We supply servo motors to builders of packaging and handling machines, who bolt them to their own axes and run them from a drive in a cabinet.
We need a compact brushless servo motor with a resolver and a holding brake.

1. Volume and cost: 2,000 a year, at a works cost of EUR 350 or less each.
2. Rating: 1.6 N m continuous at stall, 5 N m peak, 6,000 rpm and 900 W from a 325 V DC bus. The continuous torque holds in a 40 °C room on a steel plate of 300 x 300 x 12 mm. Starts from -25 °C. On smaller plates the body may reach 110 °C.
3. Mounting: 70 mm square face to IEC 60072, pilot 60 j6 x 2.5 mm, four M5 screws with washers on a 75 mm circle, fitted from the motor's side. The body stays within the 70 mm width.
4. Shaft end: plain, 11 k6 x 23 mm.
5. Room: at most 210 mm behind the mounting face and 75 mm above the shaft axis, connectors included. Mass at most 3.2 kg.
6. Shaft load: 370 N radial at the middle of the shaft end, and 70 N axial. Bearings last 20,000 hours at 3,000 rpm under the radial load.
7. Brake: holds 1.6 N m with the power off and draws at most 0.6 A at 24 V. The drive does the stopping.
8. Feedback: the drive reads a two-pole resolver. A brake must be replaceable without setting the resolver's zero again.
9. Smooth turning at low speed, without noticeable cogging.
10. Cables: M23 plugs, six-pole for power and brake, twelve-pole for signals, leaving toward the rear.
11. Sealing: body IP65, shaft exit IP54. Users must be able to add a standard radial shaft seal.
12. Protection: the drive must notice overheating in any phase. This signal needs reinforced insulation from the winding to IEC 61800-5-1.

**Design reasoning**

**What the ratings ask for**

1. **Load cases.** 900 W at 6,000 rpm (628 rad/s) is 1.43 N m, so the 1.6 N m at stall sets the copper loss. The 370 N acts 11.5 mm in front of the mounting face and sets the front bearing and the shaft. The 5 N m peak sets the rotor's grip on its shaft; the core's press fit holds at least 98 N m.

**Torque inside a 70 mm square**

2. **Stack.** A 63 mm stator bore leaves 3.5 mm of housing at the flats, and 2.7 mm under their grooves. The lamination stack has a 35 mm bore and is 37.8 mm long. Shear stress at the bore is 1.6 / (2π x 0.0175² x 0.0378) = 22 kPa; the heat test must show that natural cooling carries it. A 25 mm stack would need 33 kPa, and the length limit doesn't force that.

3. **Winding.** Twelve coils lie in 24 slots against eight poles. Twelve coils on single teeth would have shorter ends but link only 87% of the flux, and the 14.5 mm end turns fit. Cogging repeats every 15°, so the stack is skewed by 15°, one slot pitch, to cancel it. With 55 turns of 0.56 mm wire a coil, the torque constant is 0.49 N m/A:
   - Stall current is 1.6 / 0.49 = 3.27 A.
   - Back EMF at 6,000 rpm is 179 V, or 253 V at its crest, below the 325 V bus; the winding's drop under load is still to be added.
   - Copper loss is 3 x 2.45 ohm x 3.27² = 79 W cold, and about 115 W at 140 °C. The released brake adds 11 W. Iron loss and friction at 900 W, where copper loss is 23 W lower, are still to be worked out.

4. **Rotor.** Eight samarium-cobalt magnets sit on a steel octagon 28 mm across flats. Ordinary neodymium grades would save money but lose strength at this heat. Each magnet pulls outward with 0.0078 x 628² x 0.0153 = 47 N at full speed. A glass band holds them even if the glue fails, at 8 x 47 / (2π x 0.27 x 38) = 6 MPa of the hundreds it bears. The rotor is then 34 mm across and leaves a 0.5 mm gap.

**Holding the shaft**

5. **Bearings.** Their middles are 98 mm apart, so the front one carries 370 x 124 / 98 = 468 N. A 6201, rated 7.28 kN, lasts (7280 / 468)³ million turns, or 20,900 hours at 3,000 rpm. A 6001, rated 5.4 kN, would last about 8,500 there. It suits the rear, which carries 98 N.

6. **Thrust and heat.** The front bearing is fixed both ways. A screwed steel plate clamps its outer ring, because the aluminium seat opens when hot. The rear bearing slides, and a wave washer preloads the pair with 90 N, more than the 70 N thrust. An O-ring in its seat stops the outer ring creeping round.

7. **Shaft.** It is 42CrMo4. The circlip groove, 11.5 mm across, sees 370 x 21 / 149 = 52 MPa before the notch effect, and 208 MPa with a notch factor of 4, against about 500 MPa for this steel in rotating bending.

**Resolver before brake**

8. **Order on the tail.** With the resolver last, every brake change would disturb its zero. It therefore sits right behind the rear bearing, with the brake behind it. The resolver's rotor is bonded to the shaft, and three cleats hold its stator. One M8 x 1 nut clamps brake hub, spacer, resolver rotor and shim against a shoulder.

9. **Brake.** A bought 2 N m spring-applied unit gives a quarter more than the 1.6 N m needed, and draws 11 / 24 = 0.46 A. A three-legged aluminium carrier bridges the resolver and leads the brake's heat into the rear shield.

**A frame that leaves its corners to the user**

10. **Screws.** Tie screws from end to end would run into the heads of the user's M5 screws. The housing's front corners are relieved for 42.5 mm instead. The four rear M4 screws end in threads behind these reliefs, and four others hold the flange from its face, heads sunk.

11. **Frame process.** The cost aim decides this. Die-cast housing and shield would need two more dies, and their seats would be machined anyway. Both are 6063 extrusions, cut and machined. The flange is turned from 6061 square bar. Only the deep rear cover is die-cast in A380, since milling it from solid would remove over two thirds of the block.

12. **Sealing.** O-rings of 1.5 mm cord sit in 1.15 mm of radial room at flange, shield and cover, inside the screws. Each connector has its own. A 24 mm seat in the flange takes a 12 x 24 x 7 shaft seal. The seat's floor is 7.3 mm behind the mounting face, so the whole seal stands over the 12 mm part of the shaft and its lip can face outward. With the floor 2.5 mm further forward, the front 2.2 mm of the seal would stand over the 11 mm shaft end. Its lip would then have to face the motor, and keep grease in rather than oil and water out.

**Leads and sensing**

13. **Connectors.** Two bought angled M23 receptacles stand on the shield over 15 mm openings. Phase and thermistor leads run forward. Brake and resolver leads run rearward through two sleeved passages. Slack coiled in each elbow lets the insert come out for crimping. The earth lead is screwed to the shield.

14. **Overheating.** One thermistor sits on each phase, in a polyimide sleeve with double insulated leads. All three are in series, so any hot phase trips the drive.

**Making**

- Laminations: stamped in a progressive die, 216,000 a year.
- Shaft: turned, keyed and ground between centres.
- Rotor core, balance rings, spacer and carrier: turned; core and carrier are also milled.
- Bearing plate: laser-cut, countersunk and zinc plated.
- Bought: magnets, bearings, brake, resolver, receptacles, seals, screws and insulation.

**Assembly**

1. Bond the skewed stack, insert outer then inner coils, lace and impregnate. Bond the stator into the housing from the rear.
2. Press the front ring and the core on the shaft, glue the magnets, press on the rear ring, wind the band, balance, and press on the rear bearing.
3. Clamp the front bearing in the flange, press the shaft through it and fit the circlip. Guide the rotor in from the front.
4. Fit shim, wave washer, O-rings, lead sleeves and earth lead to the shield, draw the winding's leads through it and screw it on.
5. Fit the resolver, turn its stator to zero by the 8 mm that stand free, and tighten the cleats.
6. Fit spacer, key, carrier, brake and nut, then the connectors and the cover.

For a brake change, the cover, nut, three brake screws and the brake's two contacts come off. The resolver stays.

**Check against the brief**

| Need | Verdict |
|---|---|
| 1. Cost | Not costed; extrusions, a single casting die and bought brake, resolver and connectors serve it; quotes must show the EUR 350 |
| 2. Torque, speed, power | To be tested; estimate 126 W of loss, frame 95 °C, winding 140 °C on the stated plate |
| 2. -25 °C start, 110 °C body | To be tested |
| 3, 4. Face, width, shaft end | Met in size: 60 j6 x 2.5, 70 mm, 11 x 23. The shaft end's tolerance starts at 0, and k6 needs it to start at +0.001 mm. Washers open: a centred 10 mm washer just touches the relief's inner edge, so the relief needs a closer tolerance or more room |
| 5. Room | Met: 191.5 of 210 mm behind the face, 67.2 of 75 mm above the axis |
| 5. Mass | 2.87 of 3.2 kg by a piece-by-piece sum, to be weighed; the specified 2.57 kg is too low and must be raised to match |
| 6. Bearing life | Met by rating life: 20,900 hours against 20,000, if the order names a 6201 rated 7.28 kN; the grease's life when hot is to be tested |
| 6. 70 N axial | Met: the front bearing, fixed both ways, may take about 0.75 kN, a quarter of its static rating; the preload left when hot is to be worked out |
| 7. Brake | Met by rating when cool: 2 N m, 0.46 A; the maker must confirm 1.6 N m at 110 °C |
| 8. Resolver, brake change | Met by layout |
| 9. Cogging | To be tested |
| 10. Cables | Met: M23, 6 and 12 contacts, facing the rear |
| 11. IP65, IP54 | To be tested |
| 11. Added shaft seal | Met by layout: the whole seal stands over the 12 mm part, so its lip can face outward |
| 12. Overheating, insulation | One sensor a phase; the sleeve passes the bead by only 1.5 mm at each end, so work out the creepage and lengthen it if short; insulation to be tested |

Trade-offs:

- A steady 70 N pull on top of the 370 N cuts bearing life to about 13,500 hours. At 6,000 rpm the radial load alone gives about 10,500.
- The housing is only 1.0 mm thick between relief and stator, 0.9 mm at the undercut and 0.8 mm between relief and flange threads. Pull-out tests must show that the threads hold, or the flange screws must move.
- The resolver may run up to 0.07 mm eccentric at the worst fits, which costs angle accuracy.
- The cover leaves 12.5 mm unused behind the shaft's tail.

design.py (build123d, millimetres) builds the pieces and their assembly, and ends with product, the parts list, where each made piece names the folder of its shop programs. Its other words: bodies: what moves as one, the first standing still; joins: how the copies of a body hold; joints: a tree, each at 0 in the pose drawn; holds_by: the pair that keeps a setting, or hand, or load; flexible: thin and springy; stops: copies that meet at the end of a range; cables: drawn only; order: each copy with the way it comes from, and how far; show: about six seconds of the product at work; stands: false if it is held, hung or bolted down; mounted: what a wall, door or bench holds; in_place: wound, tied or threaded where it sits; carries: the load of its use; yearly: how many are made in a year; spec: the ratings, loads, sizes and flows of such a product; drives: what moves each axis; tolerances: datums, sizes and fits that matter, by piece. Part 1 of 2:

FILE: design.py
"""Brushless servo motor, 70 mm frame, with holding brake and resolver.

Pieces are built with z along the shaft, pointing to the rear, and y up.
Stations (names that end in _Z) are measured from the flange's mounting face.
"""
import math

from build123d import *


# ---- Frame
FRAME = 70
HOUSING_Z, SHIELD_Z, COVER_Z, END_Z = 9, 94.5, 125.5, 191.5
HOUSING_L, SHIELD_L, COVER_L = SHIELD_Z - HOUSING_Z, COVER_Z - SHIELD_Z, END_Z - COVER_Z
CORNER_R = 5
FLUTE_PITCH, FLUTES, FLUTE_R, FLUTE_DEPTH = 13, 5, 1.2, 0.8
EDGE, LEAD_IN = 0.3, 0.5
SPIGOT_L, SPIGOT_PLAY = 5, 0.02
CORD, SEAL_GROOVE_W, SEAL_GROOVE_DEPTH, SEAL_GROOVE_AT = 1.5, 2, 1.15, 1  # O-ring grooves, from the spigot's root

# ---- Screws: (head, head height, key), pitch, tap drill and clearance hole
CAP_HEAD = {2.5: (4.5, 2.5, 2), 3: (5.5, 3, 2.5), 4: (7, 4, 3)}
PITCH = {2.5: 0.45, 3: 0.5, 4: 0.7}
TAP_DRILL = {2.5: 2.05, 3: 2.5, 4: 3.3}
CLEARANCE = {2.5: 2.9, 3: 3.4, 4: 4.5}
DRILL_PAST = 2  # tap drill beyond the thread
COUNTERBORE_D, COUNTERBORE_DEPTH = 7.6, 4.2
SUNK_HEAD_D, SUNK_KEY = 6.72, 2  # ISO 10642 M3
EARTH_SCREW_L, SMALL_SCREW_L = 6, 8  # M3, and M2.5 for cleats and receptacles

# ---- Front flange: IEC 60072 face, pilot 60 j6, four holes for M5 on a 75 circle
PILOT_D, PILOT_H = 60, 2.5
MOUNT_PCD, MOUNT_HOLE = 75, 5.5
FLANGE_CORNER_D, FLANGE_CORNER_EDGE = 92.5, 0.7
SEAL_SEAT_D = 24
SEAL_STOP_D, SEAL_STOP_Z = 21, 7.3  # stops a DIN 3760 12 x 24 x 7 seal behind the 11 mm shaft end, and short of the shaft's circlip
FLANGE_SCREW_PCD, FLANGE_SCREW_ANGLE = 70, 30
FLANGE_SCREW_L, FLANGE_THREAD_L = 12, 8.5
FRONT_BEARING, FRONT_BEARING_Z = (12, 32, 10, 18.4), 9.5  # 6201: bore, outside, width, inner ring
BEARING_RELIEF_D, BEARING_RELIEF = 27.5, 0.5  # the shoulder bears on the outer ring only
RACE_R = 0.6  # the balls' track, which keeps a bearing's rings together
PLATE_D, PLATE_T, PLATE_PCD, PLATE_NIP = 50, 2.5, 39, 0.2  # the outer ring stands proud of the hub by the nip, and the plate clamps it
PLATE_SCREW_L, PLATE_THREAD_L = 8, 6.5
PLATE_Z = FRONT_BEARING_Z + FRONT_BEARING[2]
HUB_END_Z = PLATE_Z - PLATE_NIP

# ---- Stator housing
CORNER_AT = 30  # shield screws, from the axis both ways
RELIEF_D, RELIEF_L, RELIEF_FILLET = 18.5, 42.5, 1
WASHER_ROOM = 10  # round each mounting hole, for an M5 cap screw on an ISO 7089 washer
RELIEF_PCD = MOUNT_PCD - WASHER_ROOM + RELIEF_D
FRONT_BORE, STATOR_BORE = 62, 63
UNDERCUT_D, UNDERCUT_W = 63.2, 0.7  # at the stator's shoulder
SHIELD_SCREW_L, SHIELD_THREAD_L = 70, 10

# ---- Stator: 24 slots, skewed by one slot pitch; 12 coils of 55 turns of 0.56 wire, in star
# 0.49 N m/A, 4.9 ohm between phases, 179 V back EMF at 6000 rpm; the wires fill 76% of the lined slot
STACK_Z, LAMINATIONS, LAMINATION_T = 38.5, 108, 0.35  # stacked to length within one sheet, varnish included
STACK_L = LAMINATIONS * LAMINATION_T
STACK_MID_Z = STACK_Z + STACK_L / 2
LAMINATION_D, LAMINATION_BORE = STATOR_BORE - 0.06, 35  # bonded in
SLOTS, COILS, COIL_SPAN = 24, 12, 3
SLOT_ANGLE = 360 / SLOTS
SKEW = SLOT_ANGLE
TOOTH_W, SLOT_MOUTH, SLOT_CORNER = 2.4, 1.6, 1.2
TIP_R, SLOT_TOP_R, SLOT_FLOOR_R = 18.2, 18.7, 28
VARNISH, LINER_T, WEDGE_T = 0.06, 0.2, 0.2
CUFF, LAP, TUCK = 3, 2.5, 0.8  # creepage to the iron: beyond the stack, and where the wedge laps the liner's tucked-in legs
LINER_TOP_R, COIL_TIP = SLOT_TOP_R + 0.1, 1.2  # the coil's width under the wedge
OUTER_TIER, INNER_TIER = (25.2, 30, 5.2, 10.4), (19, 24.7, 10, 14.5)  # end turns: radii, and heights over the stack
TIER_OVERHANG, TIER_CORNER, BUNDLE_CORNER = 5.5, 1.5, 1.2  # degrees beyond the slots; rounding of end turns and legs
INNER_LEG = [(5, 19.2, 24.4, 1.9, 2.4), (12, 19.4, 24.3, 1.7, 2)]  # from slot to end turn: height, two radii, two half widths
OUTER_LEG = [(5.7, 21.5, 28.9, 1.6, 2), (9, 25.7, 29.5, 1.8, 2)]
TWIST = SKEW * (0.5 + CUFF / STACK_L)  # of an end turn against the middle of the stack
BARRIER_ANGLE = 27
LINK_ROOM_R = 27.3  # the links lie behind the outer tier, out to this radius, under lacing and wrap
LACING_W, LACING_T = 0.8, 0.2
WRAP_T, FRONT_LIP_R, REAR_LIP_R = 0.25, 19, 26.2  # insulation between the end turns and housing, bearing plate and shield
THERMISTOR, THERMISTOR_R = (1.5, 5, 1.2), 26.5
THERMISTOR_SLEEVE_T, THERMISTOR_SLEEVE_L = 0.4, 8  # reinforced insulation to IEC 61800-5-1
SPLICE_D, SPLICE_L = 2.6, 7
INNER_COILS, OUTER_COILS = range(0, COILS, 2), range(1, COILS, 2)  # coil k lies in slots 2k and 2k + 3, and belongs to phase k % 3
FIRST_COILS, STAR_COIL, SENSED_COILS = (4, 6, 8), 0, (11, 7, 3)  # they carry the splices of U, V and W, the star point, and a thermistor for each phase
STACK_END_Z = STACK_Z + STACK_L
END_TURN_Z, END_TURN_R = STACK_END_Z + INNER_TIER[3], (INNER_TIER[0] + INNER_TIER[1]) / 2

# ---- Rotor: eight bread-loaf magnets on an octagon
POLES, CORE_AF, CORE_L, CORE_BORE = 8, 28, 38, 15
CORE_D = 30  # over the turned corners
MAGNET_W, MAGNET_T, BAND_T = 10, 2.7, 0.3
MAGNET_R = CORE_AF / 2 + MAGNET_T
RING_D, RING_L = 33, 4
PRESS = 0.03  # core and rings, pressed on warm: 0.015 to 0.034 tight, and the core holds 98 N m at least

# ---- Rear shield
SHIELD_TOP_R = 0.8
MOUTH_D, CAVITY_D = 58, 50  # room for end turns and leads
REAR_BEARING, REAR_BEARING_Z = (12, 28, 8, 17.1), 108.5  # 6001
CREEP_GROOVE_D = 30.6  # an O-ring in the seat keeps the sliding outer ring from creeping round
WAVE_OD, WAVE_ID, WAVE_T, WAVE_HIGH, WAVE_FREE = 27, 21, 0.4, 1.5, 2.7  # 90 N as pressed from its free height, over the rated thrust of 70 N
SHIM_ID, SHIM_T = 20, 0.5  # DIN 988
WAVE_Z = REAR_BEARING_Z + REAR_BEARING[2]
SEAT_FLOOR_Z = WAVE_Z + WAVE_HIGH + SHIM_T
CREEP_GROOVE_Z = REAR_BEARING_Z + (REAR_BEARING[2] - SEAL_GROOVE_W) / 2
SHAFT_HOLE_D = 21
COVER_BORE, RECESS_D, RECESS_Z = 65, 54, 127.5  # the recess centres the brake's carrier
OPENING_D, OPENING_FLOOR = 15, 15  # under the receptacles; floor above the axis
PASSAGE_D, PASSAGE_R, PASSAGE_ANGLE, PASSAGE_END_Z = 6, 23, 58, 110.5
SLEEVE_BORE, SLEEVE_D, SLEEVE_Z, SLEEVE_L = 5, 6.1, 113.5, 16  # soft liners, pushed into the passages
EARTH_AT, EARTH_THREAD_L = (-21.3, -3), 8
LUG_D, LUG_HOLE, LUG_T, LUG_NECK, LUG_BARREL_D, LUG_BARREL_L = 5.7, 3.2, 0.75, 4.2, 3.3, 4.8  # ring terminal M3
LOCK_WASHER_D, LOCK_WASHER_T, LOCK_WASHER_TEETH = 6, 0.4, 9  # DIN 6798 A 3.2, pressed flat
COVER_SCREW_AT, COVER_SCREW_L, COVER_THREAD_L = (29.6, 23.3), 70, 8.5

# ---- Rear cover, die-cast
COVER_R, COVER_EDGE_R = 3, 1.5
COVER_WALL, COVER_END, COVER_DRAFT, CORE_DRAFT = 2.1, 2.5, 0.6, 1.2
ROOM_D, REGISTER_L = 64.2, 6
POCKET_ROOF, POCKET_TIP_R, POCKET_END_R = 6, 1.8, 0.6  # cored corners
HEAD_POCKET_D, HEAD_POCKET_DEPTH, PIN_DRAFT = 6.2, 3.3, 4

# ---- Resolver, size 15, seated in the shield right behind the rear bearing
RESOLVER_Z, RESOLVER_D, RESOLVER_L, RESOLVER_BORE = 120.5, 37, 16, 10
RESOLVER_RIM, RESOLVER_BACK_D, RESOLVER_ROTOR_D, RESOLVER_GAP = 8, 34, 20, 0.3
RESOLVER_SHIM_D, RESOLVER_SHIM_T = 16, 0.5  # DIN 988, chosen to bring the rotor level with the stator
CLEAT_D, CLEAT_T, CLEAT_PCD, CLEAT_ANGLE, CLEAT_THREAD_L = 9, 1.5, 44, 90, 7
CLEAT_Z, CLEAT_HEEL = RESOLVER_Z + RESOLVER_RIM, 0.85  # the nose bears first, then the cleat tips on its heel
RESOLVER_END_Z = RESOLVER_Z + RESOLVER_L

# ---- Brake carrier: a plate on three legs that bridges the resolver
CARRIER_L, CARRIER_PLATE, CARRIER_BORE, CARRIER_HOLE, CARRIER_LEG, CARRIER_SPIGOT = 14, 4, 38, 28, 10, 2.2

# ---- Brake: 2 N m, 24 V, of the slim kind that is sold for building into servo motors; its magnet lies on the carrier, which cools it
BRAKE_Z, BRAKE_D, BRAKE_L, BRAKE_PCD, BRAKE_ANGLE = RECESS_Z + CARRIER_L, 52, 28, 44, 30
BRAKE_FLANGE, BRAKE_DISC, BRAKE_PLATE, BRAKE_GAP = 3, 4, 3, 0.2
BRAKE_BORE, BRAKE_HUB_D, BRAKE_HUB_L, BRAKE_DISC_D, BRAKE_SLEEVE = 10, 16, 14, 37, 5.5
BRAKE_HOLLOW, BRAKE_RECESS_D, BRAKE_RECESS = 19, 36, 2.5
BRAKE_SCREW_L, BRAKE_THREAD_L = 50, 9
BRAKE_END_Z = BRAKE_Z + BRAKE_L
WASHER_Z = BRAKE_END_Z - BRAKE_FLANGE
BRAKE_HUB_Z, ARMATURE_Z = WASHER_Z - BRAKE_HUB_L, WASHER_Z - BRAKE_DISC - BRAKE_PLATE
KEY_W, KEY_L, KEY_SHAFT, KEY_HUB = 3, 10, 1.8, 1.4  # DIN 6885 A
KEY_Z = BRAKE_HUB_Z + LEAD_IN + KEY_L / 2

# ---- One nut clamps brake hub, spacer, resolver rotor and shim against the shaft's shoulder
SPACER_D, SPACER_L = 15, BRAKE_HUB_Z - RESOLVER_END_Z
WASHER_BORE, WASHER_D, WASHER_T = 8.4, 16, 1.6  # ISO 7089
NUT_D, NUT_AF, NUT_H, NUT_PITCH = 8, 13, 6.8, 1  # ISO 4032 M8 x 1, tightened to 4 N m

# ---- Shaft: end 11 k6 x 23 to IEC 60072
SHAFT_END_D, SHAFT_END_L, SHAFT_CHAMFER = 11, 23, 0.5
CENTRE_D, CENTRE_ANGLE = 3, 60
COLLAR_D, WAIST_D = 17, 14.5
CLIP_T, CLIP_SLOT, CLIP_GROOVE = 1, 1.1, 11.5  # DIN 471
TAIL_SEAT_D = RESOLVER_BORE - SPIGOT_PLAY
TAIL_Z, THREAD_RELIEF_D, THREAD_RELIEF_W = 176.5, 6.5, 2.5
THREAD_Z = WASHER_Z + LEAD_IN
SHAFT_STEPS = [  # diameter, and the station where it ends
    (SHAFT_END_D, 0),
    (FRONT_BEARING[0], PLATE_Z),
    (COLLAR_D, STACK_Z - RING_L),
    (CORE_BORE + PRESS, STACK_Z + CORE_L + RING_L + 1),
    (WAIST_D, REAR_BEARING_Z),
    (REAR_BEARING[0], RESOLVER_Z - RESOLVER_SHIM_T),
    (TAIL_SEAT_D, THREAD_Z - THREAD_RELIEF_W),
    (NUT_D, TAIL_Z)]
SHAFT_GROOVES = [  # diameter, first station, width
    (CLIP_GROOVE, FRONT_BEARING_Z - CLIP_SLOT, CLIP_SLOT),
    (THREAD_RELIEF_D, THREAD_Z - THREAD_RELIEF_W, THREAD_RELIEF_W)]

# ---- Angled M23 receptacles; built with x to the rear and z up, from the middle of the base
RECEPTACLE_Z, RECEPTACLE_X = 108, 15
BASE_W, BASE_T, BASE_R, BASE_HOLES = 26, 3, 2.5, 20
BASE_THREAD_L = 6
ELBOW_W, ELBOW_H, ELBOW_BLEND = 24, 31.5, 0.8
ELBOW_FLUTE_R, ELBOW_FLUTE_AT = 9, 13.5  # hollow corners over the screws
BARREL_H = 19.7
NECK = [(21, 0, 11.5), (23, 11.5, 13.5), (25, 13.5, 15.5), (23.6, 15.5, 22.5)]  # diameter, from, to
BARREL_D, BARREL_END, BARREL_PITCH = 23, 30.5, 1  # M23 x 1, for the cable plug's nut
ELBOW_BORE, NECK_BORE, ELBOW_WALL, BARREL_SEAT_D, BARREL_BORE = 17, 14.2, 2.5, 21.5, 19
INSERT_FROM, INSERT_L, CRIMP_L, PIN_L = 13, 9, 2, 7
SKIRT_L, SKIRT_LEAD_IN = CRIMP_L + 3, 0.2  # the power insert reaches into the neck and past the crimps, for creepage to shell and neighbours
CHAMBER_END = INSERT_L - 1  # only the pins pass the insert's face
BARREL_KEY_W, BARREL_KEY_H, INSERT_PLAY = 2, 0.8, 0.1  # the key clocks insert and cable plug
LATCH_W, LATCH_T, LATCH_L, LATCH_SLIT, LATCH_BARB, LATCH_NOSE = 3, 0.8, 7.5, 0.6, 0.4, 1.5  # two arms hold the insert in its barrel
BASE_SEAL_D = 18.5
POWER_PIN_D, SIGNAL_PIN_D = 2, 1


def polar(radius, angle):
    return radius * math.cos(math.radians(angle)), radius * math.sin(math.radians(angle))


def circle_of(diameter, count, first):
    return [polar(diameter / 2, first + 360 * i / count) for i in range(count)]


def corners(x, y):
    return [(x, y), (-x, y), (-x, -y), (x, -y)]


MOUNT_HOLES = circle_of(MOUNT_PCD, 4, 45)
FLANGE_SCREWS = circle_of(FLANGE_SCREW_PCD, 4, FLANGE_SCREW_ANGLE)
PLATE_SCREWS = circle_of(PLATE_PCD, 3, 90)
RELIEFS = circle_of(RELIEF_PCD, 4, 45)
SHIELD_SCREWS = corners(CORNER_AT, CORNER_AT)
COVER_SCREWS = corners(*COVER_SCREW_AT)
BRAKE_SCREWS = circle_of(BRAKE_PCD, 3, BRAKE_ANGLE)
CLEAT_SCREWS = circle_of(CLEAT_PCD, 3, CLEAT_ANGLE)
PASSAGES = [polar(PASSAGE_R, a) for a in (PASSAGE_ANGLE, 180 - PASSAGE_ANGLE)]  # resolver leads, brake leads
BASE_SCREWS = corners(BASE_HOLES / 2, BASE_HOLES / 2)
OPENINGS = [(side * RECEPTACLE_X, RECEPTACLE_Z - SHIELD_Z) for side in (-1, 1)]  # x and z on the shield's top
TOP_SCREWS = [(x + dx, z + dz) for x, z in OPENINGS for dx, dz in BASE_SCREWS]
POWER_PINS = circle_of(10.4, 6, 60)  # U, V, W, earth, brake +, brake
SIGNAL_PINS = circle_of(5, 3, 90) + circle_of(12, 9, 290)  # six for the resolver, two for the thermistors, four spare
UP, DOWN = (Align.CENTER, Align.CENTER, Align.MIN), (Align.CENTER, Align.CENTER, Align.MAX)


def half_section(*points):
    """The half section of a round piece, from (diameter, z) corners."""
    with BuildSketch(Plane.XZ) as section:
        Polygon(*[(d / 2, z) for d, z in points], align=None)
    return section.sketch


def spigot(bore, root, way):
    """A spigot's outside with its O-ring groove and lead-in, from root to tip."""
    d, floor = bore - SPIGOT_PLAY, bore - 2 * SEAL_GROOVE_DEPTH
    a, b = SEAL_GROOVE_AT, SEAL_GROOVE_AT + SEAL_GROOVE_W
    steps = [(d, 0), (d, a), (floor, a), (floor, b), (d, b), (d, SPIGOT_L - LEAD_IN), (d - 2 * LEAD_IN, SPIGOT_L)]
    return [(across, root + way * along) for across, along in steps]


def blind_thread(size, length):
    """A tapped hole below z = 0, with its tap drill's run-out and point."""
    drill, depth = TAP_DRILL[size], length + DRILL_PAST
    with BuildPart() as hole:
        revolve(half_section((0, 0), (size, 0), (size, -length), (drill, -length), (drill, -depth), (0, -depth - 0.3 * drill)), Axis.Z)
    return hole.part


def fluted_square(top_r, sides):
    """The frame's extruded outline, with flutes on the sides at the given angles."""
    with BuildSketch() as outline:
        Rectangle(FRAME, FRAME)
        fillet(outline.vertices().group_by(Axis.Y)[0], CORNER_R)
        fillet(outline.vertices().group_by(Axis.Y)[-1], top_r)
        with Locations(*[Rotation(0, 0, a) * Pos(FRAME / 2 + FLUTE_R - FLUTE_DEPTH, 0) for a in sides]):
            with GridLocations(0, FLUTE_PITCH, 1, FLUTES):
                Circle(FLUTE_R, mode=Mode.SUBTRACT)
    return outline.sketch


def housing_outline():
    return fluted_square(CORNER_R, (0, 90, 180, 270))


def shield_outline():
    return fluted_square(SHIELD_TOP_R, (0, 180, 270))


# ---- Frame pieces

def make_front_flange():
    seat, corner, thread = FRONT_BEARING[1], FLANGE_CORNER_EDGE, blind_thread(3, PLATE_THREAD_L)
    with BuildPart() as flange:
        revolve(half_section(
            (SEAL_SEAT_D + 2 * EDGE, -PILOT_H), (PILOT_D - 2 * LEAD_IN, -PILOT_H), (PILOT_D, LEAD_IN - PILOT_H), (PILOT_D, 0),
            (FLANGE_CORNER_D - 2 * corner, 0), (FLANGE_CORNER_D, corner), (FLANGE_CORNER_D, HOUSING_Z - corner), (FLANGE_CORNER_D - 2 * corner, HOUSING_Z),
            *spigot(FRONT_BORE, HOUSING_Z, 1), (PLATE_D, HOUSING_Z + SPIGOT_L), (PLATE_D, HUB_END_Z - LEAD_IN), (PLATE_D - 2 * LEAD_IN, HUB_END_Z),
            (seat + 2 * LEAD_IN, HUB_END_Z), (seat, HUB_END_Z - LEAD_IN),
            (seat, FRONT_BEARING_Z), (BEARING_RELIEF_D, FRONT_BEARING_Z), (BEARING_RELIEF_D, FRONT_BEARING_Z - BEARING_RELIEF),
            (SEAL_STOP_D, FRONT_BEARING_Z - BEARING_RELIEF), (SEAL_STOP_D, SEAL_STOP_Z), (SEAL_SEAT_D, SEAL_STOP_Z), (SEAL_SEAT_D, EDGE - PILOT_H)), Axis.Z)
        Box(FRAME, FRAME, 4 * HUB_END_Z, mode=Mode.INTERSECT)
        with Locations(*[Location(hole, (180, 0, 0)) for hole in MOUNT_HOLES]):
            CounterSinkHole(MOUNT_HOLE / 2, MOUNT_HOLE / 2 + EDGE, HOUSING_Z, 90)
        with Locations(*FLANGE_SCREWS):
            Cylinder(CLEARANCE[4] / 2, HOUSING_Z, align=UP, mode=Mode.SUBTRACT)
            Cylinder(COUNTERBORE_D / 2, COUNTERBORE_DEPTH, align=UP, mode=Mode.SUBTRACT)
        with Locations(*[(x, y, HUB_END_Z) for x, y in PLATE_SCREWS]):
            add(thread, mode=Mode.SUBTRACT)
    return flange.part


def make_bearing_plate():
    with BuildPart() as plate:
        with BuildSketch():
            Circle(PLATE_D / 2)
            Circle(BEARING_RELIEF_D / 2, mode=Mode.SUBTRACT)
        extrude(amount=PLATE_T)
        with Locations(*[(x, y, PLATE_T) for x, y in PLATE_SCREWS]):
            CounterSinkHole(CLEARANCE[3] / 2, SUNK_HEAD_D / 2, PLATE_T, 90)
    return plate.part


def make_stator_housing():
    shoulder = STACK_Z - HOUSING_Z
    with BuildPart() as relief:
        Cylinder(RELIEF_D / 2, RELIEF_L, align=UP)
        fillet(relief.edges().group_by(Axis.Z)[-1], RELIEF_FILLET)
    thread = blind_thread(4, FLANGE_THREAD_L)
    with BuildPart() as housing:
        extrude(housing_outline(), HOUSING_L)
        revolve(half_section(
            (0, 0), (FRONT_BORE + 2 * LEAD_IN, 0), (FRONT_BORE, LEAD_IN), (FRONT_BORE, shoulder),
            (UNDERCUT_D, shoulder), (UNDERCUT_D, shoulder + UNDERCUT_W), (STATOR_BORE, shoulder + UNDERCUT_W),
            (STATOR_BORE, HOUSING_L - LEAD_IN), (STATOR_BORE + 2 * LEAD_IN, HOUSING_L), (0, HOUSING_L)), Axis.Z, mode=Mode.SUBTRACT)
        with Locations(*RELIEFS):
            add(relief.part, mode=Mode.SUBTRACT)  # room for the mounting screws and their key
        with Locations(*SHIELD_SCREWS):
            Cylinder(4 / 2, HOUSING_L, align=UP, mode=Mode.SUBTRACT)
            with Locations((0, 0, RELIEF_L + SHIELD_THREAD_L)):
                Cylinder(CLEARANCE[4] / 2, HOUSING_L, align=UP, mode=Mode.SUBTRACT)
        with Locations(*FLANGE_SCREWS):
            add(thread, rotation=(180, 0, 0), mode=Mode.SUBTRACT)
    return housing.part


def shield_front_bore():
    """From the front spigot's tip inward: room for the end turns and leads, and the bearing's seat."""
    wall, floor, seat = REAR_BEARING_Z - SHIELD_Z, SEAT_FLOOR_Z - SHIELD_Z, REAR_BEARING[1]
    return [(MOUTH_D + 2 * LEAD_IN, -SPIGOT_L), (MOUTH_D, LEAD_IN - SPIGOT_L), (MOUTH_D, 0), (CAVITY_D + 4 * LEAD_IN, 0), (CAVITY_D, 2 * LEAD_IN), (CAVITY_D, wall),
            (seat + 2 * LEAD_IN, wall), (seat, wall + LEAD_IN), (seat, floor), (SHAFT_HOLE_D, floor)]


def shield_rear_bore():
    """From the rear spigot's tip inward: the recess for the brake's carrier, and the resolver's seat."""
    tip, recess, floor = SHIELD_L + SPIGOT_L, RECESS_Z - SHIELD_Z, RESOLVER_Z - SHIELD_Z
    return [(RECESS_D + 2 * LEAD_IN, tip), (RECESS_D, tip - LEAD_IN), (RECESS_D, recess),
            (RESOLVER_D + 2 * EDGE, recess), (RESOLVER_D, recess - EDGE), (RESOLVER_D, floor), (SHAFT_HOLE_D, floor)]


def make_rear_shield():
    wall, recess, tip = REAR_BEARING_Z - SHIELD_Z, RECESS_Z - SHIELD_Z, SHIELD_L + SPIGOT_L
    threads = blind_thread(3, COVER_THREAD_L), blind_thread(3, BRAKE_THREAD_L), blind_thread(2.5, CLEAT_THREAD_L), blind_thread(2.5, BASE_THREAD_L)
    with BuildPart() as shield:
        extrude(shield_outline(), SHIELD_L)
        revolve(half_section((0, 0), *spigot(STATOR_BORE, 0, -1), (0, -SPIGOT_L)), Axis.Z)
        revolve(half_section((0, SHIELD_L), *spigot(COVER_BORE, SHIELD_L, 1), (0, tip)), Axis.Z)
        revolve(half_section((0, -SPIGOT_L), *shield_front_bore(), *shield_rear_bore()[::-1], (0, tip)), Axis.Z, mode=Mode.SUBTRACT)
        with Locations((0, 0, CREEP_GROOVE_Z - SHIELD_Z)):
            Cylinder(CREEP_GROOVE_D / 2, SEAL_GROOVE_W, align=UP, mode=Mode.SUBTRACT)
        with Locations((0, 0, SHIELD_L)):
            with Locations(*SHIELD_SCREWS):
                CounterBoreHole(CLEARANCE[4] / 2, COUNTERBORE_D / 2, COUNTERBORE_DEPTH, SHIELD_L)
            with Locations(*COVER_SCREWS):
                add(threads[0], mode=Mode.SUBTRACT)
        with Locations((0, 0, recess)):
            with Locations(*BRAKE_SCREWS):
                add(threads[1], mode=Mode.SUBTRACT)
            with Locations(*CLEAT_SCREWS):
                add(threads[2], mode=Mode.SUBTRACT)
            with Locations(EARTH_AT):
                Cylinder(3 / 2, recess - wall, align=DOWN, mode=Mode.SUBTRACT)
                Cylinder(CLEARANCE[3] / 2, recess - wall - EARTH_THREAD_L, align=DOWN, mode=Mode.SUBTRACT)
        with Locations(*[(x, y, PASSAGE_END_Z - SHIELD_Z) for x, y in PASSAGES]):
            Cylinder(PASSAGE_D / 2, SHIELD_L, align=UP, mode=Mode.SUBTRACT)
        with Locations(*[Location((x, FRAME / 2, z), (-90, 0, 0)) for x, z in OPENINGS]):
            CounterSinkHole(OPENING_D / 2, OPENING_D / 2 + LEAD_IN, FRAME / 2 - OPENING_FLOOR, 90)  # the lower edge is deburred by hand
        with Locations(*[Location((x, FRAME / 2, z), (-90, 0, 0)) for x, z in TOP_SCREWS]):
            add(threads[3], mode=Mode.SUBTRACT)
    return shield.part


def draft(angle, length):
    return length * math.tan(math.radians(angle))


def cover_skin(start=0):
    """The cover's outside, from a plane near its mouth."""
    with BuildPart() as skin:
        for z in (start, COVER_L):
            with BuildSketch(Plane.XY.offset(z)):
                lean = draft(COVER_DRAFT, z)
                RectangleRounded(FRAME - 2 * lean, FRAME - 2 * lean, COVER_R - lean)
        loft(ruled=True)
        fillet(skin.edges().group_by(Axis.Z)[-1], COVER_EDGE_R)
        with BuildSketch(Plane.XY.offset(COVER_L - HEAD_POCKET_DEPTH)):
            with Locations(*COVER_SCREWS):
                Circle(HEAD_POCKET_D / 2)
        extrude(amount=HEAD_POCKET_DEPTH, taper=-PIN_DRAFT, mode=Mode.SUBTRACT)
    return skin.part


def cover_rooms(start=0):
    """What the die's core forms: the round, sealed room and the four corner pockets outside it."""
    depth = COVER_L - COVER_END
    with BuildPart() as pocket:
        for z in (start, COVER_L - POCKET_ROOF):
            with BuildSketch(Plane.XY.offset(z)) as corner:
                lean = draft(CORE_DRAFT, z)
                side = FRAME / 2 - COVER_WALL - lean
                Rectangle(side, side, align=Align.MIN)
                Circle(COVER_BORE / 2 + COVER_WALL + lean, mode=Mode.SUBTRACT)
                fillet(corner.vertices(), POCKET_TIP_R)
        loft(ruled=True)
        fillet(pocket.edges().group_by(Axis.Z)[-1], POCKET_END_R)
    with BuildPart() as rooms:
        with Locations((0, 0, start)):
            Cone(ROOM_D / 2 - draft(CORE_DRAFT, start), ROOM_D / 2 - draft(CORE_DRAFT, depth), depth - start, align=UP)
        fillet(rooms.edges().group_by(Axis.Z)[-1], COVER_EDGE_R)
        with PolarLocations(0, 4):
            add(pocket.part)
    return rooms.part


def make_rear_cover():
    skin, rooms = cover_skin(), cover_rooms()
    with BuildPart() as cover:
        add(skin)
        add(rooms, mode=Mode.SUBTRACT)
        revolve(half_section((0, 0), (COVER_BORE + 2 * LEAD_IN, 0), (COVER_BORE, LEAD_IN), (COVER_BORE, REGISTER_L), (0, REGISTER_L)),
                Axis.Z, mode=Mode.SUBTRACT)
        with Locations(*[(x, y, COVER_L) for x, y in COVER_SCREWS]):
            Cylinder(CLEARANCE[3] / 2, POCKET_ROOF + POCKET_END_R, align=DOWN, mode=Mode.SUBTRACT)
    return cover.part


def make_brake_carrier():
    """The cleats and the leads lie in the windows between its legs."""
    outside, pilot, legs, tip = RECESS_D - SPIGOT_PLAY, BRAKE_RECESS_D - SPIGOT_PLAY, CARRIER_L - CARRIER_PLATE, CARRIER_L + CARRIER_SPIGOT
    with BuildPart() as carrier:
        revolve(half_section(
            (CARRIER_BORE, 0), (outside - 2 * EDGE, 0), (outside, EDGE), (outside, CARRIER_L - EDGE), (outside - 2 * EDGE, CARRIER_L),
            (pilot, CARRIER_L), (pilot, tip - EDGE), (pilot - 2 * EDGE, tip), (CARRIER_HOLE, tip), (CARRIER_HOLE, legs), (CARRIER_BORE, legs)), Axis.Z)
        with BuildSketch():
            Circle(RECESS_D)
            with PolarLocations(RECESS_D / 2, 3, BRAKE_ANGLE):
                Rectangle(RECESS_D / 2, CARRIER_LEG, mode=Mode.SUBTRACT)
        extrude(amount=legs, mode=Mode.SUBTRACT)
        with Locations(*BRAKE_SCREWS):
            Hole(CLEARANCE[3] / 2)
    return carrier.part


# ---- Stator

def slot_half_width(r, inset=0):
    """Half a slot's width at a radius, between teeth with parallel flanks."""
    half = math.radians(SLOT_ANGLE / 2)
    return r * math.tan(half) - (TOOTH_W / 2 + inset) / math.cos(half)


def slot_section(inset, top):
    """The slot that lies along +x, drawn in by inset, from the radius top to its floor."""
    floor = SLOT_FLOOR_R - inset
    with BuildSketch() as slot:
        Polygon((top, -slot_half_width(top, inset)), (floor, -slot_half_width(floor, inset)),
                (floor, slot_half_width(floor, inset)), (top, slot_half_width(top, inset)), align=None)
        fillet(slot.vertices().group_by(Axis.X)[-1], SLOT_CORNER - inset)
    return slot.sketch


def skewed(z, turn=0):
    """The plane of a slot at z from the middle of the stack."""
    return Plane.XY.offset(z).rotated((0, 0, turn + SKEW * z / STACK_L))


def along_slot(steps, turn=0):
    """Planes at even steps through the stack, from cuff to cuff."""
    reach = STACK_L + 2 * CUFF
    return [skewed(reach * (i / steps - 0.5), turn) for i in range(steps + 1)]


def make_stator_lamination():
    body, shoulder = slot_section(0, SLOT_TOP_R), slot_half_width(SLOT_TOP_R)
    with BuildSketch() as slot:
        add(body)
        Polygon((LAMINATION_BORE / 2 - 1, -SLOT_MOUTH / 2), (TIP_R, -SLOT_MOUTH / 2), (SLOT_TOP_R, -shoulder),
                (SLOT_TOP_R, shoulder), (TIP_R, SLOT_MOUTH / 2), (LAMINATION_BORE / 2 - 1, SLOT_MOUTH / 2), align=None)
    with BuildPart() as lamination:
        with BuildSketch():
            Circle(LAMINATION_D / 2)
            Circle(LAMINATION_BORE / 2, mode=Mode.SUBTRACT)
            with PolarLocations(0, SLOTS):
                add(slot.sketch, mode=Mode.SUBTRACT)
        extrude(amount=LAMINATION_T)
    return lamination.part


def both_flanks(*points):
    """A section that is symmetric about the slot's middle, from the (radius, half width) corners of one flank."""
    with BuildSketch() as section:
        Polygon(*[(r, -half) for r, half in points], *points[::-1], align=None)
    return section.sketch


def make_slot_liner():
    """A U along the slot's floor and flanks, whose legs are tucked in under the wedge; its cuffs are folded back, and bear on the stack's ends."""
    lap_end = LINER_TOP_R + LAP + VARNISH
    sections = []
    for inset, top in ((VARNISH, LINER_TOP_R), (VARNISH + LINER_T, TIP_R)):
        tucked, floor = inset + WEDGE_T + VARNISH / 2, SLOT_FLOOR_R - inset
        with BuildSketch() as section:
            add(both_flanks(*[(r, slot_half_width(r, by)) for r, by in ((top, tucked), (lap_end, tucked), (lap_end + TUCK, inset), (floor, inset))]))
            fillet(section.vertices().group_by(Axis.X)[-1], SLOT_CORNER - inset)
        sections.append(section.sketch)
    with BuildSketch() as cuff:
        add(slot_section(VARNISH - LINER_T, lap_end + 2 * TUCK))
        add(slot_section(VARNISH + LINER_T / 2, LINER_TOP_R), mode=Mode.SUBTRACT)
    with BuildPart() as liner:
        for plane in along_slot(3):
            with BuildSketch(plane):
                add(sections[0])
                add(sections[1], mode=Mode.SUBTRACT)
        loft()
        for way in (-1, 1):
            for height in (VARNISH / 2, CUFF):
                with BuildSketch(skewed(way * (STACK_L / 2 + height))):
                    add(cuff.sketch)
            loft()
    return liner.part


def make_slot_wedge():
    """A formed U that lies on both tooth shoulders, and laps the liner's legs."""
    slot = both_flanks((TIP_R, SLOT_MOUTH / 2), (SLOT_TOP_R, slot_half_width(SLOT_TOP_R)), (SLOT_FLOOR_R, slot_half_width(SLOT_FLOOR_R)))
    with BuildSketch() as section:
        add(slot)
        offset(amount=-VARNISH, kind=Kind.INTERSECTION)
        offset(amount=-WEDGE_T, kind=Kind.INTERSECTION, mode=Mode.SUBTRACT)
        Rectangle(2 * (LINER_TOP_R + LAP), SLOT_FLOOR_R, mode=Mode.INTERSECT)
    with BuildPart() as wedge:
        for plane in along_slot(3):
            with BuildSketch(plane):
                add(section.sketch)
        loft()
    return wedge.part


def bundle(r0, r1, half0, half1, corner=BUNDLE_CORNER):
    """The section of a bundle of wires, between two radii."""
    with BuildSketch() as wires:
        add(both_flanks((r0, half0), (r1, half1)))
        fillet(wires.vertices().group_by(Axis.X)[-1], corner)
        fillet(wires.vertices().group_by(Axis.X)[0], min(corner, 0.8 * half0))
    return wires.sketch


def make_stator_coil(tier, leg):
    """One coil: two sides in slots three apart, and both its end turns in the same tier, so that no coil passes through another."""
    inset, end, half_span = 2 * VARNISH + LINER_T, STACK_L / 2, COIL_SPAN * SLOT_ANGLE / 2
    top, floor = TIP_R + 2 * VARNISH + WEDGE_T, SLOT_FLOOR_R - inset
    in_slot = bundle(top, floor, COIL_TIP / 2, slot_half_width(floor, inset), SLOT_CORNER - inset)
    r0, r1, low, high = tier
    with BuildPart() as coil:
        for side in (-half_span, half_span):
            front, rear = ([(Plane.XY.offset(way * (end + z)).rotated((0, 0, side + way * TWIST)), bundle(*sizes)) for z, *sizes in leg]
                           for way in (-1, 1))
            for plane, wires in [*front[::-1], *[(plane, in_slot) for plane in along_slot(4, side)], *rear]:
                with BuildSketch(plane):
                    add(wires)
            loft(ruled=True)
        for way in (-1, 1):
            with BuildSketch(Plane.XZ.rotated((0, 0, way * TWIST - half_span - TIER_OVERHANG))):
                with Locations(((r0 + r1) / 2, way * (end + (low + high) / 2))):
                    RectangleRounded(r1 - r0, high - low, TIER_CORNER)
            revolve(axis=Axis.Z, revolution_arc=2 * (half_span + TIER_OVERHANG))
    return coil.part


def make_phase_barrier():
    """Insulation inside an outer end turn, where the other two phases pass it."""
    r, _, low, high = OUTER_TIER
    with BuildPart() as barrier:
        with BuildSketch(Plane.XZ.rotated((0, 0, TWIST - BARRIER_ANGLE / 2))):
            with Locations((r - VARNISH / 2 - LINER_T / 2, STACK_L / 2 + (low + high) / 2)):
                Rectangle(LINER_T, high - low)
        revolve(axis=Axis.Z, revolution_arc=BARRIER_ANGLE)
    return barrier.part


def end_turn_skin(gap, thickness, low):
    """The section of a skin round both tiers and the links, down to a height over the stack."""
    c = TIER_CORNER
    (out0, out1, _, out_high), (in0, _, in_low, in_high) = OUTER_TIER, INNER_TIER
    with BuildSketch() as core:
        Polygon((out0 + c, low + c), (out1 - c, low + c), (out1 - c, out_high - c), (LINK_ROOM_R - c, in_high - c), (in0 + c, in_high - c), (in0 + c, in_low + c), align=None)
    with BuildSketch() as skin:
        offset(core.sketch, c + gap + thickness)
        offset(core.sketch, c + gap, mode=Mode.SUBTRACT)
    return skin.sketch


def make_end_turn_lacing():
    """A stitch at each crossing of two coils, and the cord that runs on from stitch to stitch inside the inner tier."""
    skin, r = end_turn_skin(VARNISH / 2, LACING_T, OUTER_TIER[2]), INNER_TIER[0] - VARNISH / 2
    with BuildPart() as lacing:
        for k in range(COILS):
            with BuildSketch(Plane.XZ.rotated((0, 0, TWIST + (2 * k + 0.5) * SLOT_ANGLE))):
                add(skin)
            extrude(amount=LACING_W / 2, both=True)
        with BuildSketch(Plane.XZ):
            with Locations((r - LACING_T, (INNER_TIER[2] + INNER_TIER[3]) / 2)):
                Rectangle(LACING_T, LACING_W)
        revolve(axis=Axis.Z)
    return lacing.part


def make_end_turn_wrap(lip_r):
    """From the stack over the laced end turns, and in to a radius."""
    skin = end_turn_skin(VARNISH + LACING_T, WRAP_T, -2 * TIER_CORNER)
    with BuildPart() as wrap:
        with BuildSketch(Plane.XZ):
            add(skin)
            Polygon((lip_r, FRAME), (lip_r, INNER_TIER[3]), (LINK_ROOM_R - TIER_CORNER, INNER_TIER[3]), (LINK_ROOM_R, 0), (FRAME, 0), (FRAME, FRAME), align=None, mode=Mode.INTERSECT)
        revolve(axis=Axis.Z)
    return wrap.part


def make_thermistor():
    with BuildPart() as bead:
        Box(*THERMISTOR)
        fillet(bead.edges().filter_by(Axis.Y), EDGE)
    return bead.part


def make_thermistor_sleeve():
    with BuildPart() as sleeve:
        with BuildSketch(Plane.XZ):
            for grow, mode in ((VARNISH / 2 + THERMISTOR_SLEEVE_T, Mode.ADD), (VARNISH / 2, Mode.SUBTRACT)):
                RectangleRounded(THERMISTOR[0] + 2 * grow, THERMISTOR[2] + 2 * grow, EDGE + grow / 2, mode=mode)
        extrude(amount=THERMISTOR_SLEEVE_L / 2, both=True)
    return sleeve.part


def make_splice():
    with BuildPart() as splice:
        with Locations((0, 0, SPLICE_D / 2)):
            Box(SPLICE_D, SPLICE_L, SPLICE_D)
            fillet(splice.edges().filter_by(Axis.Y), SPLICE_D / 4)
            Cylinder(SPLICE_D / 3, SPLICE_L, rotation=(90, 0, 0), mode=Mode.SUBTRACT)
    return splice.part


# ---- Rotor

def shaft_outline():
    """The shaft's (diameter, z) corners from end to end, with a lead-in on each step."""
    points = [(SHAFT_END_D - 2 * SHAFT_CHAMFER, -SHAFT_END_L), (SHAFT_END_D, SHAFT_CHAMFER - SHAFT_END_L)]
    for (d, z), (after, _) in zip(SHAFT_STEPS, SHAFT_STEPS[1:]):
        lead = min(EDGE, abs(after - d) / 2)
        points += [(d, z), (after - 2 * lead, z), (after, z + lead)] if after > d else [(d, z - lead), (d - 2 * lead, z), (after, z)]
    points += [(NUT_D, TAIL_Z - 0.7 * NUT_PITCH), (NUT_D - 1.4 * NUT_PITCH, TAIL_Z)]
    return list(dict.fromkeys((round(d, 3), round(z, 3)) for d, z in points))


def make_shaft():
    centre = CENTRE_D / 2 / math.tan(math.radians(CENTRE_ANGLE / 2))
    with BuildPart() as shaft:
        revolve(half_section((0, centre - SHAFT_END_L), (CENTRE_D, -SHAFT_END_L), *shaft_outline(), (CENTRE_D, TAIL_Z), (0, TAIL_Z - centre)), Axis.Z)
        for d, z, width in SHAFT_GROOVES:
            revolve(half_section((d, z), (COLLAR_D, z), (COLLAR_D, z + width), (d, z + width)), Axis.Z, mode=Mode.SUBTRACT)
        with BuildSketch(Plane((0, BRAKE_BORE / 2 - KEY_SHAFT, KEY_Z), x_dir=(0, 0, 1), z_dir=(0, 1, 0))):
            SlotOverall(KEY_L, KEY_W)
        extrude(amount=KEY_W, mode=Mode.SUBTRACT)
    return shaft.part


def bush_section(bore, outside, length, lead=LEAD_IN):
    """A plain ring with lead-ins in its bore and broken edges."""
    return half_section((bore + 2 * lead, 0), (outside - 2 * EDGE, 0), (outside, EDGE), (outside, length - EDGE), (outside - 2 * EDGE, length),
                        (bore + 2 * lead, length), (bore, length - lead), (bore, lead))


def make_rotor_core():
    with BuildPart() as core:
        revolve(bush_section(CORE_BORE, CORE_D, CORE_L), Axis.Z)
        with BuildSketch():
            RegularPolygon(CORE_AF / 2, POLES, major_radius=False, rotation=180 / POLES)
        extrude(amount=CORE_L, mode=Mode.INTERSECT)
    return core.part


def make_balance_ring():
    with BuildPart() as ring:
        revolve(bush_section(CORE_BORE, RING_D, RING_L), Axis.Z)
    return ring.part


def make_hub_spacer():
    with BuildPart() as spacer:
        revolve(bush_section(BRAKE_BORE, SPACER_D, SPACER_L), Axis.Z)
    return spacer.part


def make_rotor_magnet():
    with BuildPart() as magnet:
        with BuildSketch():
            with Locations((CORE_AF / 2, 0)):
                Rectangle(MAGNET_T + 1, MAGNET_W, align=(Align.MIN, Align.CENTER))
            Circle(MAGNET_R, mode=Mode.INTERSECT)
        extrude(amount=CORE_L)
    return magnet.part


def tube(bore, outside, length):
    with BuildPart() as ring:
        with BuildSketch():
            Circle(outside / 2)
            Circle(bore / 2, mode=Mode.SUBTRACT)
        extrude(amount=length)
    return ring.part


def make_magnet_band():
    return tube(2 * MAGNET_R + VARNISH, 2 * (MAGNET_R + BAND_T), CORE_L)


# ---- Bearings, clips, seals and screws, bought

def make_inner_ring(bearing):
    bore, _, width, shoulder = bearing
    with BuildPart() as ring:
        add(tube(bore, shoulder, width))
        chamfer(ring.edges().filter_by(GeomType.CIRCLE).group_by(SortBy.RADIUS)[0], EDGE)
        with Locations((0, 0, width / 2)):
            Torus(shoulder / 2, RACE_R)
    return ring.part


def make_outer_ring(bearing):
    _, outside, width, shoulder = bearing
    with BuildPart() as ring:
        add(tube(shoulder + 0.1, outside, width))
        chamfer(ring.edges().filter_by(GeomType.CIRCLE).group_by(SortBy.RADIUS)[-1], EDGE)
        with Locations((0, 0, width / 2)):
            Torus(shoulder / 2, RACE_R + 0.05, mode=Mode.SUBTRACT)
    return ring.part


def make_shaft_circlip(hole=1.7, gap=3.3, lug=3.3, back=1.8):
    inner, across = CLIP_GROOVE / 2, gap / 2 + hole
    with BuildPart() as ring:
        with BuildSketch() as flat:
            with Locations((0, 0.2 * back)):
                Circle(inner + 0.8 * back)
            with Locations((-across, -0.6 * inner), (across, -0.6 * inner)):
                Rectangle(2 * hole, inner + lug, align=(Align.CENTER, Align.MAX))
            Circle(inner + lug, mode=Mode.INTERSECT)
            Circle(inner, mode=Mode.SUBTRACT)
            Rectangle(gap, inner + 2 * lug, align=(Align.CENTER, Align.MAX), mode=Mode.SUBTRACT)
            fillet(flat.vertices(), 0.15 * back)
            down = math.sqrt((inner + lug - hole) ** 2 - across ** 2)
            with Locations((-across, -down), (across, -down)):
                Circle(hole / 2, mode=Mode.SUBTRACT)
        extrude(amount=CLIP_T)
    return ring.part


def make_wave_washer():
    wave = (WAVE_HIGH - WAVE_T) / 2
    rims = [Edge.make_spline([(*polar(d / 2, a), wave + wave * math.cos(math.radians(3 * a))) for a in range(0, 360, 10)], periodic=True)
            for d in (WAVE_ID, WAVE_OD)]
    with BuildPart() as washer:
        extrude(Face.make_surface_from_curves(*rims), amount=WAVE_T, dir=(0, 0, 1))
    return washer.part


def make_shim_ring():
    return tube(SHIM_ID + 0.06, REAR_BEARING[1] - 0.1, SHIM_T)


def make_resolver_shim():
    return tube(RESOLVER_BORE + 0.06, RESOLVER_SHIM_D, RESOLVER_SHIM_T)


def make_hub_washer():
    return tube(WASHER_BORE, WASHER_D, WASHER_T)


def make_o_ring(bore):
    with BuildPart() as ring:
        Torus((bore + CORD) / 2, CORD / 2)
    return ring.part


def make_cap_screw(size, length):
    head, height, key = CAP_HEAD[size]
    with BuildPart() as screw:
        revolve(half_section((0, -length), (0.76 * size, -length), (size, 0.12 * size - length), (size, 0),
                             (head, 0), (head, 0.9 * height), (0.9 * head, height), (0, height)), Axis.Z)
        with BuildSketch(Plane.XY.offset(height)):
            RegularPolygon(key / 2, 6, major_radius=False)
        extrude(amount=-0.55 * height, mode=Mode.SUBTRACT)
    return screw.part


def make_plate_screw(size=3):
    cone = (SUNK_HEAD_D - size) / 2
    with BuildPart() as screw:
        revolve(half_section((0, -PLATE_SCREW_L), (0.8 * size, -PLATE_SCREW_L), (size, 0.1 * size - PLATE_SCREW_L), (size, -cone), (SUNK_HEAD_D, 0), (0, 0)), Axis.Z)
        with BuildSketch():
            RegularPolygon(SUNK_KEY / 2, 6, major_radius=False)
        extrude(amount=-0.7 * cone, mode=Mode.SUBTRACT)
    return screw.part


def make_resolver_nut():
    with BuildPart() as nut:
        Cylinder(0.59 * NUT_AF, NUT_H, align=UP)
        chamfer(nut.edges().filter_by(GeomType.CIRCLE), 0.08 * NUT_AF)
        with BuildSketch():
            RegularPolygon(NUT_AF / 2, 6, major_radius=False)
        extrude(amount=NUT_H, mode=Mode.INTERSECT)
        Hole(NUT_D / 2)
    return nut.part


def make_brake_key():
    with BuildPart() as key:
        with BuildSketch():
            SlotOverall(KEY_L, KEY_W)
        extrude(amount=KEY_W)
        chamfer(key.edges().group_by(Axis.Z)[0] + key.edges().group_by(Axis.Z)[-1], 0.2)
    return key.part


def make_earth_terminal():
    with BuildPart() as terminal:
        with BuildSketch():
            Circle(LUG_D / 2)
            Rectangle(LUG_NECK + 0.6, 0.85 * LUG_BARREL_D, align=(Align.MIN, Align.CENTER))
            Circle(LUG_HOLE / 2, mode=Mode.SUBTRACT)
        extrude(amount=LUG_T)
        with BuildSketch(Plane.YZ.offset(LUG_NECK)):
            with Locations((0, LUG_BARREL_D / 2)):
                Circle(LUG_BARREL_D / 2)
                Circle(LUG_BARREL_D / 2 - LUG_T, mode=Mode.SUBTRACT)
        extrude(amount=LUG_BARREL_L)
    return terminal.part


def make_lock_washer():
    with BuildPart() as washer:
        with BuildSketch():
            Circle(LOCK_WASHER_D / 2)
            Circle(LUG_HOLE / 2, mode=Mode.SUBTRACT)
            with PolarLocations(LOCK_WASHER_D / 2, LOCK_WASHER_TEETH):
                Rectangle(LOCK_WASHER_D / 4, LOCK_WASHER_T, mode=Mode.SUBTRACT)
        extrude(amount=LOCK_WASHER_T)
    return washer.part


def make_lead_sleeve():
    return tube(SLEEVE_BORE, SLEEVE_D, SLEEVE_L)

# ---- Brake and resolver, bought

def make_brake_body():
    """Friction flange, three spacer sleeves, and the magnet with its coil and springs."""
    magnet = BRAKE_FLANGE + BRAKE_DISC + BRAKE_PLATE + BRAKE_GAP
    with BuildPart() as body:
        revolve(half_section((BRAKE_HOLLOW, 0), (BRAKE_D - 2 * EDGE, 0), (BRAKE_D, EDGE), (BRAKE_D, BRAKE_FLANGE), (BRAKE_HOLLOW, BRAKE_FLANGE)), Axis.Z)
        revolve(half_section((BRAKE_HOLLOW, magnet), (BRAKE_D, magnet), (BRAKE_D, BRAKE_L), (BRAKE_RECESS_D, BRAKE_L),
                             (BRAKE_RECESS_D, BRAKE_L - BRAKE_RECESS), (BRAKE_HOLLOW, BRAKE_L - BRAKE_RECESS)), Axis.Z)
        with Locations(*BRAKE_SCREWS):
            Cylinder(BRAKE_SLEEVE / 2, BRAKE_L, align=UP)
            Hole(CLEARANCE[3] / 2)
    return body.part


def make_brake_armature():
    with BuildPart() as plate:
        with BuildSketch():
            Circle(BRAKE_D / 2 - 0.3)
            Circle(BRAKE_HOLLOW / 2, mode=Mode.SUBTRACT)
            with Locations(*BRAKE_SCREWS):
                Circle(BRAKE_SLEEVE / 2 + 0.1, mode=Mode.SUBTRACT)  # it slides on the sleeves
        extrude(amount=BRAKE_PLATE)
    return plate.part


def make_brake_disc():
    """The disc floats on its hub's splines; the two are drawn as one."""
    with BuildPart() as disc:
        Cylinder(BRAKE_DISC_D / 2, BRAKE_DISC, align=UP)
        Cylinder(BRAKE_HUB_D / 2, BRAKE_HUB_L, align=UP)
        Hole(BRAKE_BORE / 2)
        chamfer(disc.edges().filter_by(GeomType.CIRCLE).group_by(SortBy.RADIUS)[0], EDGE)
        Box(KEY_W, BRAKE_BORE / 2 + KEY_HUB, BRAKE_HUB_L, align=(Align.CENTER, Align.MIN, Align.MIN), mode=Mode.SUBTRACT)
    return disc.part


def make_resolver_stator():
    bore, d = RESOLVER_ROTOR_D + 2 * RESOLVER_GAP, RESOLVER_D - SPIGOT_PLAY
    with BuildPart() as stator:
        revolve(half_section((bore, 0), (d - 2 * EDGE, 0), (d, EDGE), (d, RESOLVER_RIM), (RESOLVER_BACK_D, RESOLVER_RIM),
                             (RESOLVER_BACK_D, RESOLVER_L), (bore, RESOLVER_L)), Axis.Z)
    return stator.part


def make_resolver_rotor():
    with BuildPart() as rotor:
        revolve(bush_section(RESOLVER_BORE, RESOLVER_ROTOR_D, RESOLVER_L, EDGE), Axis.Z)
    return rotor.part


def make_resolver_cleat():
    """Its nose, toward -x, presses on the resolver's rim; its heel reaches down to the shield."""
    with BuildPart() as cleat:
        Cylinder(CLEAT_D / 2, CLEAT_HEEL, align=DOWN)
        with Locations((CLEARANCE[2.5] / 2 + 1, 0)):
            Box(CLEAT_D, CLEAT_D, CLEAT_HEEL, align=(Align.MAX, Align.CENTER, Align.MAX), mode=Mode.SUBTRACT)
        Cylinder(CLEAT_D / 2, CLEAT_T, align=UP)
        Hole(CLEARANCE[2.5] / 2)
    return cleat.part


# ---- Receptacles, bought

def barrel_plane(x):
    return Plane((x, 0, BARREL_H), x_dir=(0, 1, 0), z_dir=(1, 0, 0))


def make_receptacle_elbow():
    with BuildPart() as elbow:
        with BuildSketch():
            RectangleRounded(BASE_W, BASE_W, BASE_R)
            with Locations(*BASE_SCREWS):
                Circle(CLEARANCE[2.5] / 2, mode=Mode.SUBTRACT)
        extrude(amount=BASE_T)
        with BuildSketch(Plane.XY.offset(BASE_T)):
            Rectangle(ELBOW_W, ELBOW_W)
            with Locations(*corners(ELBOW_FLUTE_AT, ELBOW_FLUTE_AT)):
                Circle(ELBOW_FLUTE_R, mode=Mode.SUBTRACT)
        extrude(amount=ELBOW_H - BASE_T)
        foot = elbow.faces().filter_by(Plane.XY).group_by(Axis.Z)[1][0].inner_wires().sort_by(SortBy.LENGTH)[-1]
        fillet(foot.edges(), ELBOW_BLEND)
        chamfer(elbow.edges().group_by(Axis.Z)[-1], LEAD_IN)
        for d, start, end in NECK:
            with BuildSketch(barrel_plane(start)):
                Circle(d / 2)
            extrude(amount=end - start)
        with Locations(*[(x, y, BASE_T) for x, y in BASE_SCREWS]):
            Cylinder(CAP_HEAD[2.5][0] / 2 + 0.02, ELBOW_H, align=UP, mode=Mode.SUBTRACT)  # way for the screws past the neck
        Cylinder(ELBOW_BORE / 2, ELBOW_H - ELBOW_WALL, align=UP, mode=Mode.SUBTRACT)
        with BuildSketch(barrel_plane(0)):
            Circle(NECK_BORE / 2)
        extrude(amount=INSERT_FROM, mode=Mode.SUBTRACT)
        with BuildSketch(barrel_plane(INSERT_FROM)):
            Circle(BARREL_SEAT_D / 2)
        extrude(amount=BARREL_END, mode=Mode.SUBTRACT)
        with BuildSketch():
            Circle((BASE_SEAL_D + CORD + SEAL_GROOVE_W) / 2)
            Circle((BASE_SEAL_D + CORD - SEAL_GROOVE_W) / 2, mode=Mode.SUBTRACT)
        extrude(amount=SEAL_GROOVE_DEPTH, mode=Mode.SUBTRACT)
    return elbow.part


def make_receptacle_barrel():
    """The threaded shell, along z from the elbow's middle."""
    start, root = NECK[-1][2], BARREL_D - 1.2 * BARREL_PITCH
    flanks = ((root, 0.1), (BARREL_D, 0.45), (BARREL_D, 0.55), (root, 0.9))  # the thread's turns as rings
    turns = [(d, start + (i + share) * BARREL_PITCH) for i in range(round((BARREL_END - start) / BARREL_PITCH)) for d, share in flanks]
    with BuildPart() as barrel:
        revolve(half_section((BARREL_BORE, INSERT_FROM), (BARREL_SEAT_D, INSERT_FROM), (BARREL_SEAT_D, start), (root, start),
                             *turns, (root, BARREL_END), (BARREL_BORE, BARREL_END)), Axis.Z)
        with Locations((0, 0, INSERT_FROM)):
            Cylinder(BARREL_BORE / 2 + LATCH_BARB, LATCH_NOSE + 2 * INSERT_PLAY, align=UP, mode=Mode.SUBTRACT)  # groove for the insert's latches
        with Locations((0, BARREL_BORE / 2, INSERT_FROM)):
            Box(BARREL_KEY_W, 2 * BARREL_KEY_H, INSERT_L + PIN_L, align=UP)
    return barrel.part


def make_insert(pins, pin_d, skirt=0):
    """It takes its wired contacts outside the barrel, and then snaps in from the mouth."""
    r, tip = (BARREL_BORE - INSERT_PLAY) / 2, INSERT_PLAY
    with BuildPart() as insert:
        with BuildSketch():
            Circle(r)
            with Locations(*pins):
                Circle(pin_d / 2, mode=Mode.SUBTRACT)
            with Locations((0, BARREL_BORE / 2)):
                Rectangle(BARREL_KEY_W + INSERT_PLAY, 2 * BARREL_KEY_H + INSERT_PLAY, mode=Mode.SUBTRACT)
        extrude(amount=INSERT_L)
        if skirt:
            Cylinder((NECK_BORE - INSERT_PLAY) / 2, skirt, align=DOWN)
            chamfer(insert.edges().group_by(Axis.Z)[0], SKIRT_LEAD_IN)
        with Locations(*[(x, y, CHAMBER_END) for x, y in pins]):
            Cylinder(0.75 * pin_d, CHAMBER_END + skirt, align=DOWN, mode=Mode.SUBTRACT)
        with BuildSketch():
            with PolarLocations(r, 2):
                Rectangle(2 * (LATCH_T + LATCH_SLIT), LATCH_W + 2 * LATCH_SLIT)
        extrude(amount=LATCH_L, mode=Mode.SUBTRACT)
        arm = math.degrees(LATCH_W / r)
        for side in (0, 180):
            with BuildSketch(Plane.XZ.rotated((0, 0, side - arm / 2))):
                Polygon((r - LATCH_T, tip), (r, tip), (r + LATCH_BARB, tip + LATCH_NOSE), (r, tip + LATCH_NOSE),
                        (r, LATCH_L), (r - LATCH_T, LATCH_L), align=None)
            revolve(axis=Axis.Z, revolution_arc=arm)
    return insert.part


def make_contact(pin_d):
    with BuildPart() as contact:
        revolve(half_section((0, -CRIMP_L), (1.5 * pin_d, -CRIMP_L), (1.5 * pin_d, CHAMBER_END), (pin_d, CHAMBER_END),
                             (pin_d, INSERT_L + PIN_L - pin_d / 2), (pin_d / 2, INSERT_L + PIN_L), (0, INSERT_L + PIN_L)), Axis.Z)
    return contact.part


# ---- Places

MOTOR = Location(Plane((0, 0, FRAME / 2), x_dir=(0, 1, 0), z_dir=(1, 0, 0)))
FLIP, END_FOR_END = Rotation(180, 0, 0), Rotation(0, 180, 0)


def at(z, x=0, y=0, turn=0):
    return MOTOR * Location((x, y, z), (0, 0, turn))


def receptacle(side):
    return Location((RECEPTACLE_Z, side * RECEPTACLE_X, FRAME))


def in_barrel(side, z, x=0, y=0):
    return at(RECEPTACLE_Z + z, side * RECEPTACLE_X + x, FRAME / 2 + BARREL_H + y)


def coil_angle(k):
    return (2 * k + COIL_SPAN / 2) * SLOT_ANGLE


def rear_angle(k):
    """The middle of coil k's rear end turn."""
    return coil_angle(k) + TWIST


def on_coil(k, radius, z):
    return at(z, *polar(radius, rear_angle(k)), rear_angle(k))


STACK_ENDS = [at(STACK_Z) * FLIP, at(STACK_END_Z)]
THERMISTOR_Z = STACK_END_Z + OUTER_TIER[3] + VARNISH / 2 + THERMISTOR_SLEEVE_T + THERMISTOR[2] / 2
SEAL_MID = SEAL_GROOVE_AT + SEAL_GROOVE_W / 2

if __name__ == "__main__":
    lamination, liner, wedge, barrier = make_stator_lamination(), make_slot_liner(), make_slot_wedge(), make_phase_barrier()
    outer_coil, inner_coil = make_stator_coil(OUTER_TIER, OUTER_LEG), make_stator_coil(INNER_TIER, INNER_LEG)
    lacing, splice, thermistor, thermistor_sleeve = make_end_turn_lacing(), make_splice(), make_thermistor(), make_thermistor_sleeve()
    magnet, ring, cleat, sleeve = make_rotor_magnet(), make_balance_ring(), make_resolver_cleat(), make_lead_sleeve()
    elbow, barrel, base_seal = make_receptacle_elbow(), make_receptacle_barrel(), make_o_ring(BASE_SEAL_D)
    power_pin, signal_pin = make_contact(POWER_PIN_D), make_contact(SIGNAL_PIN_D)
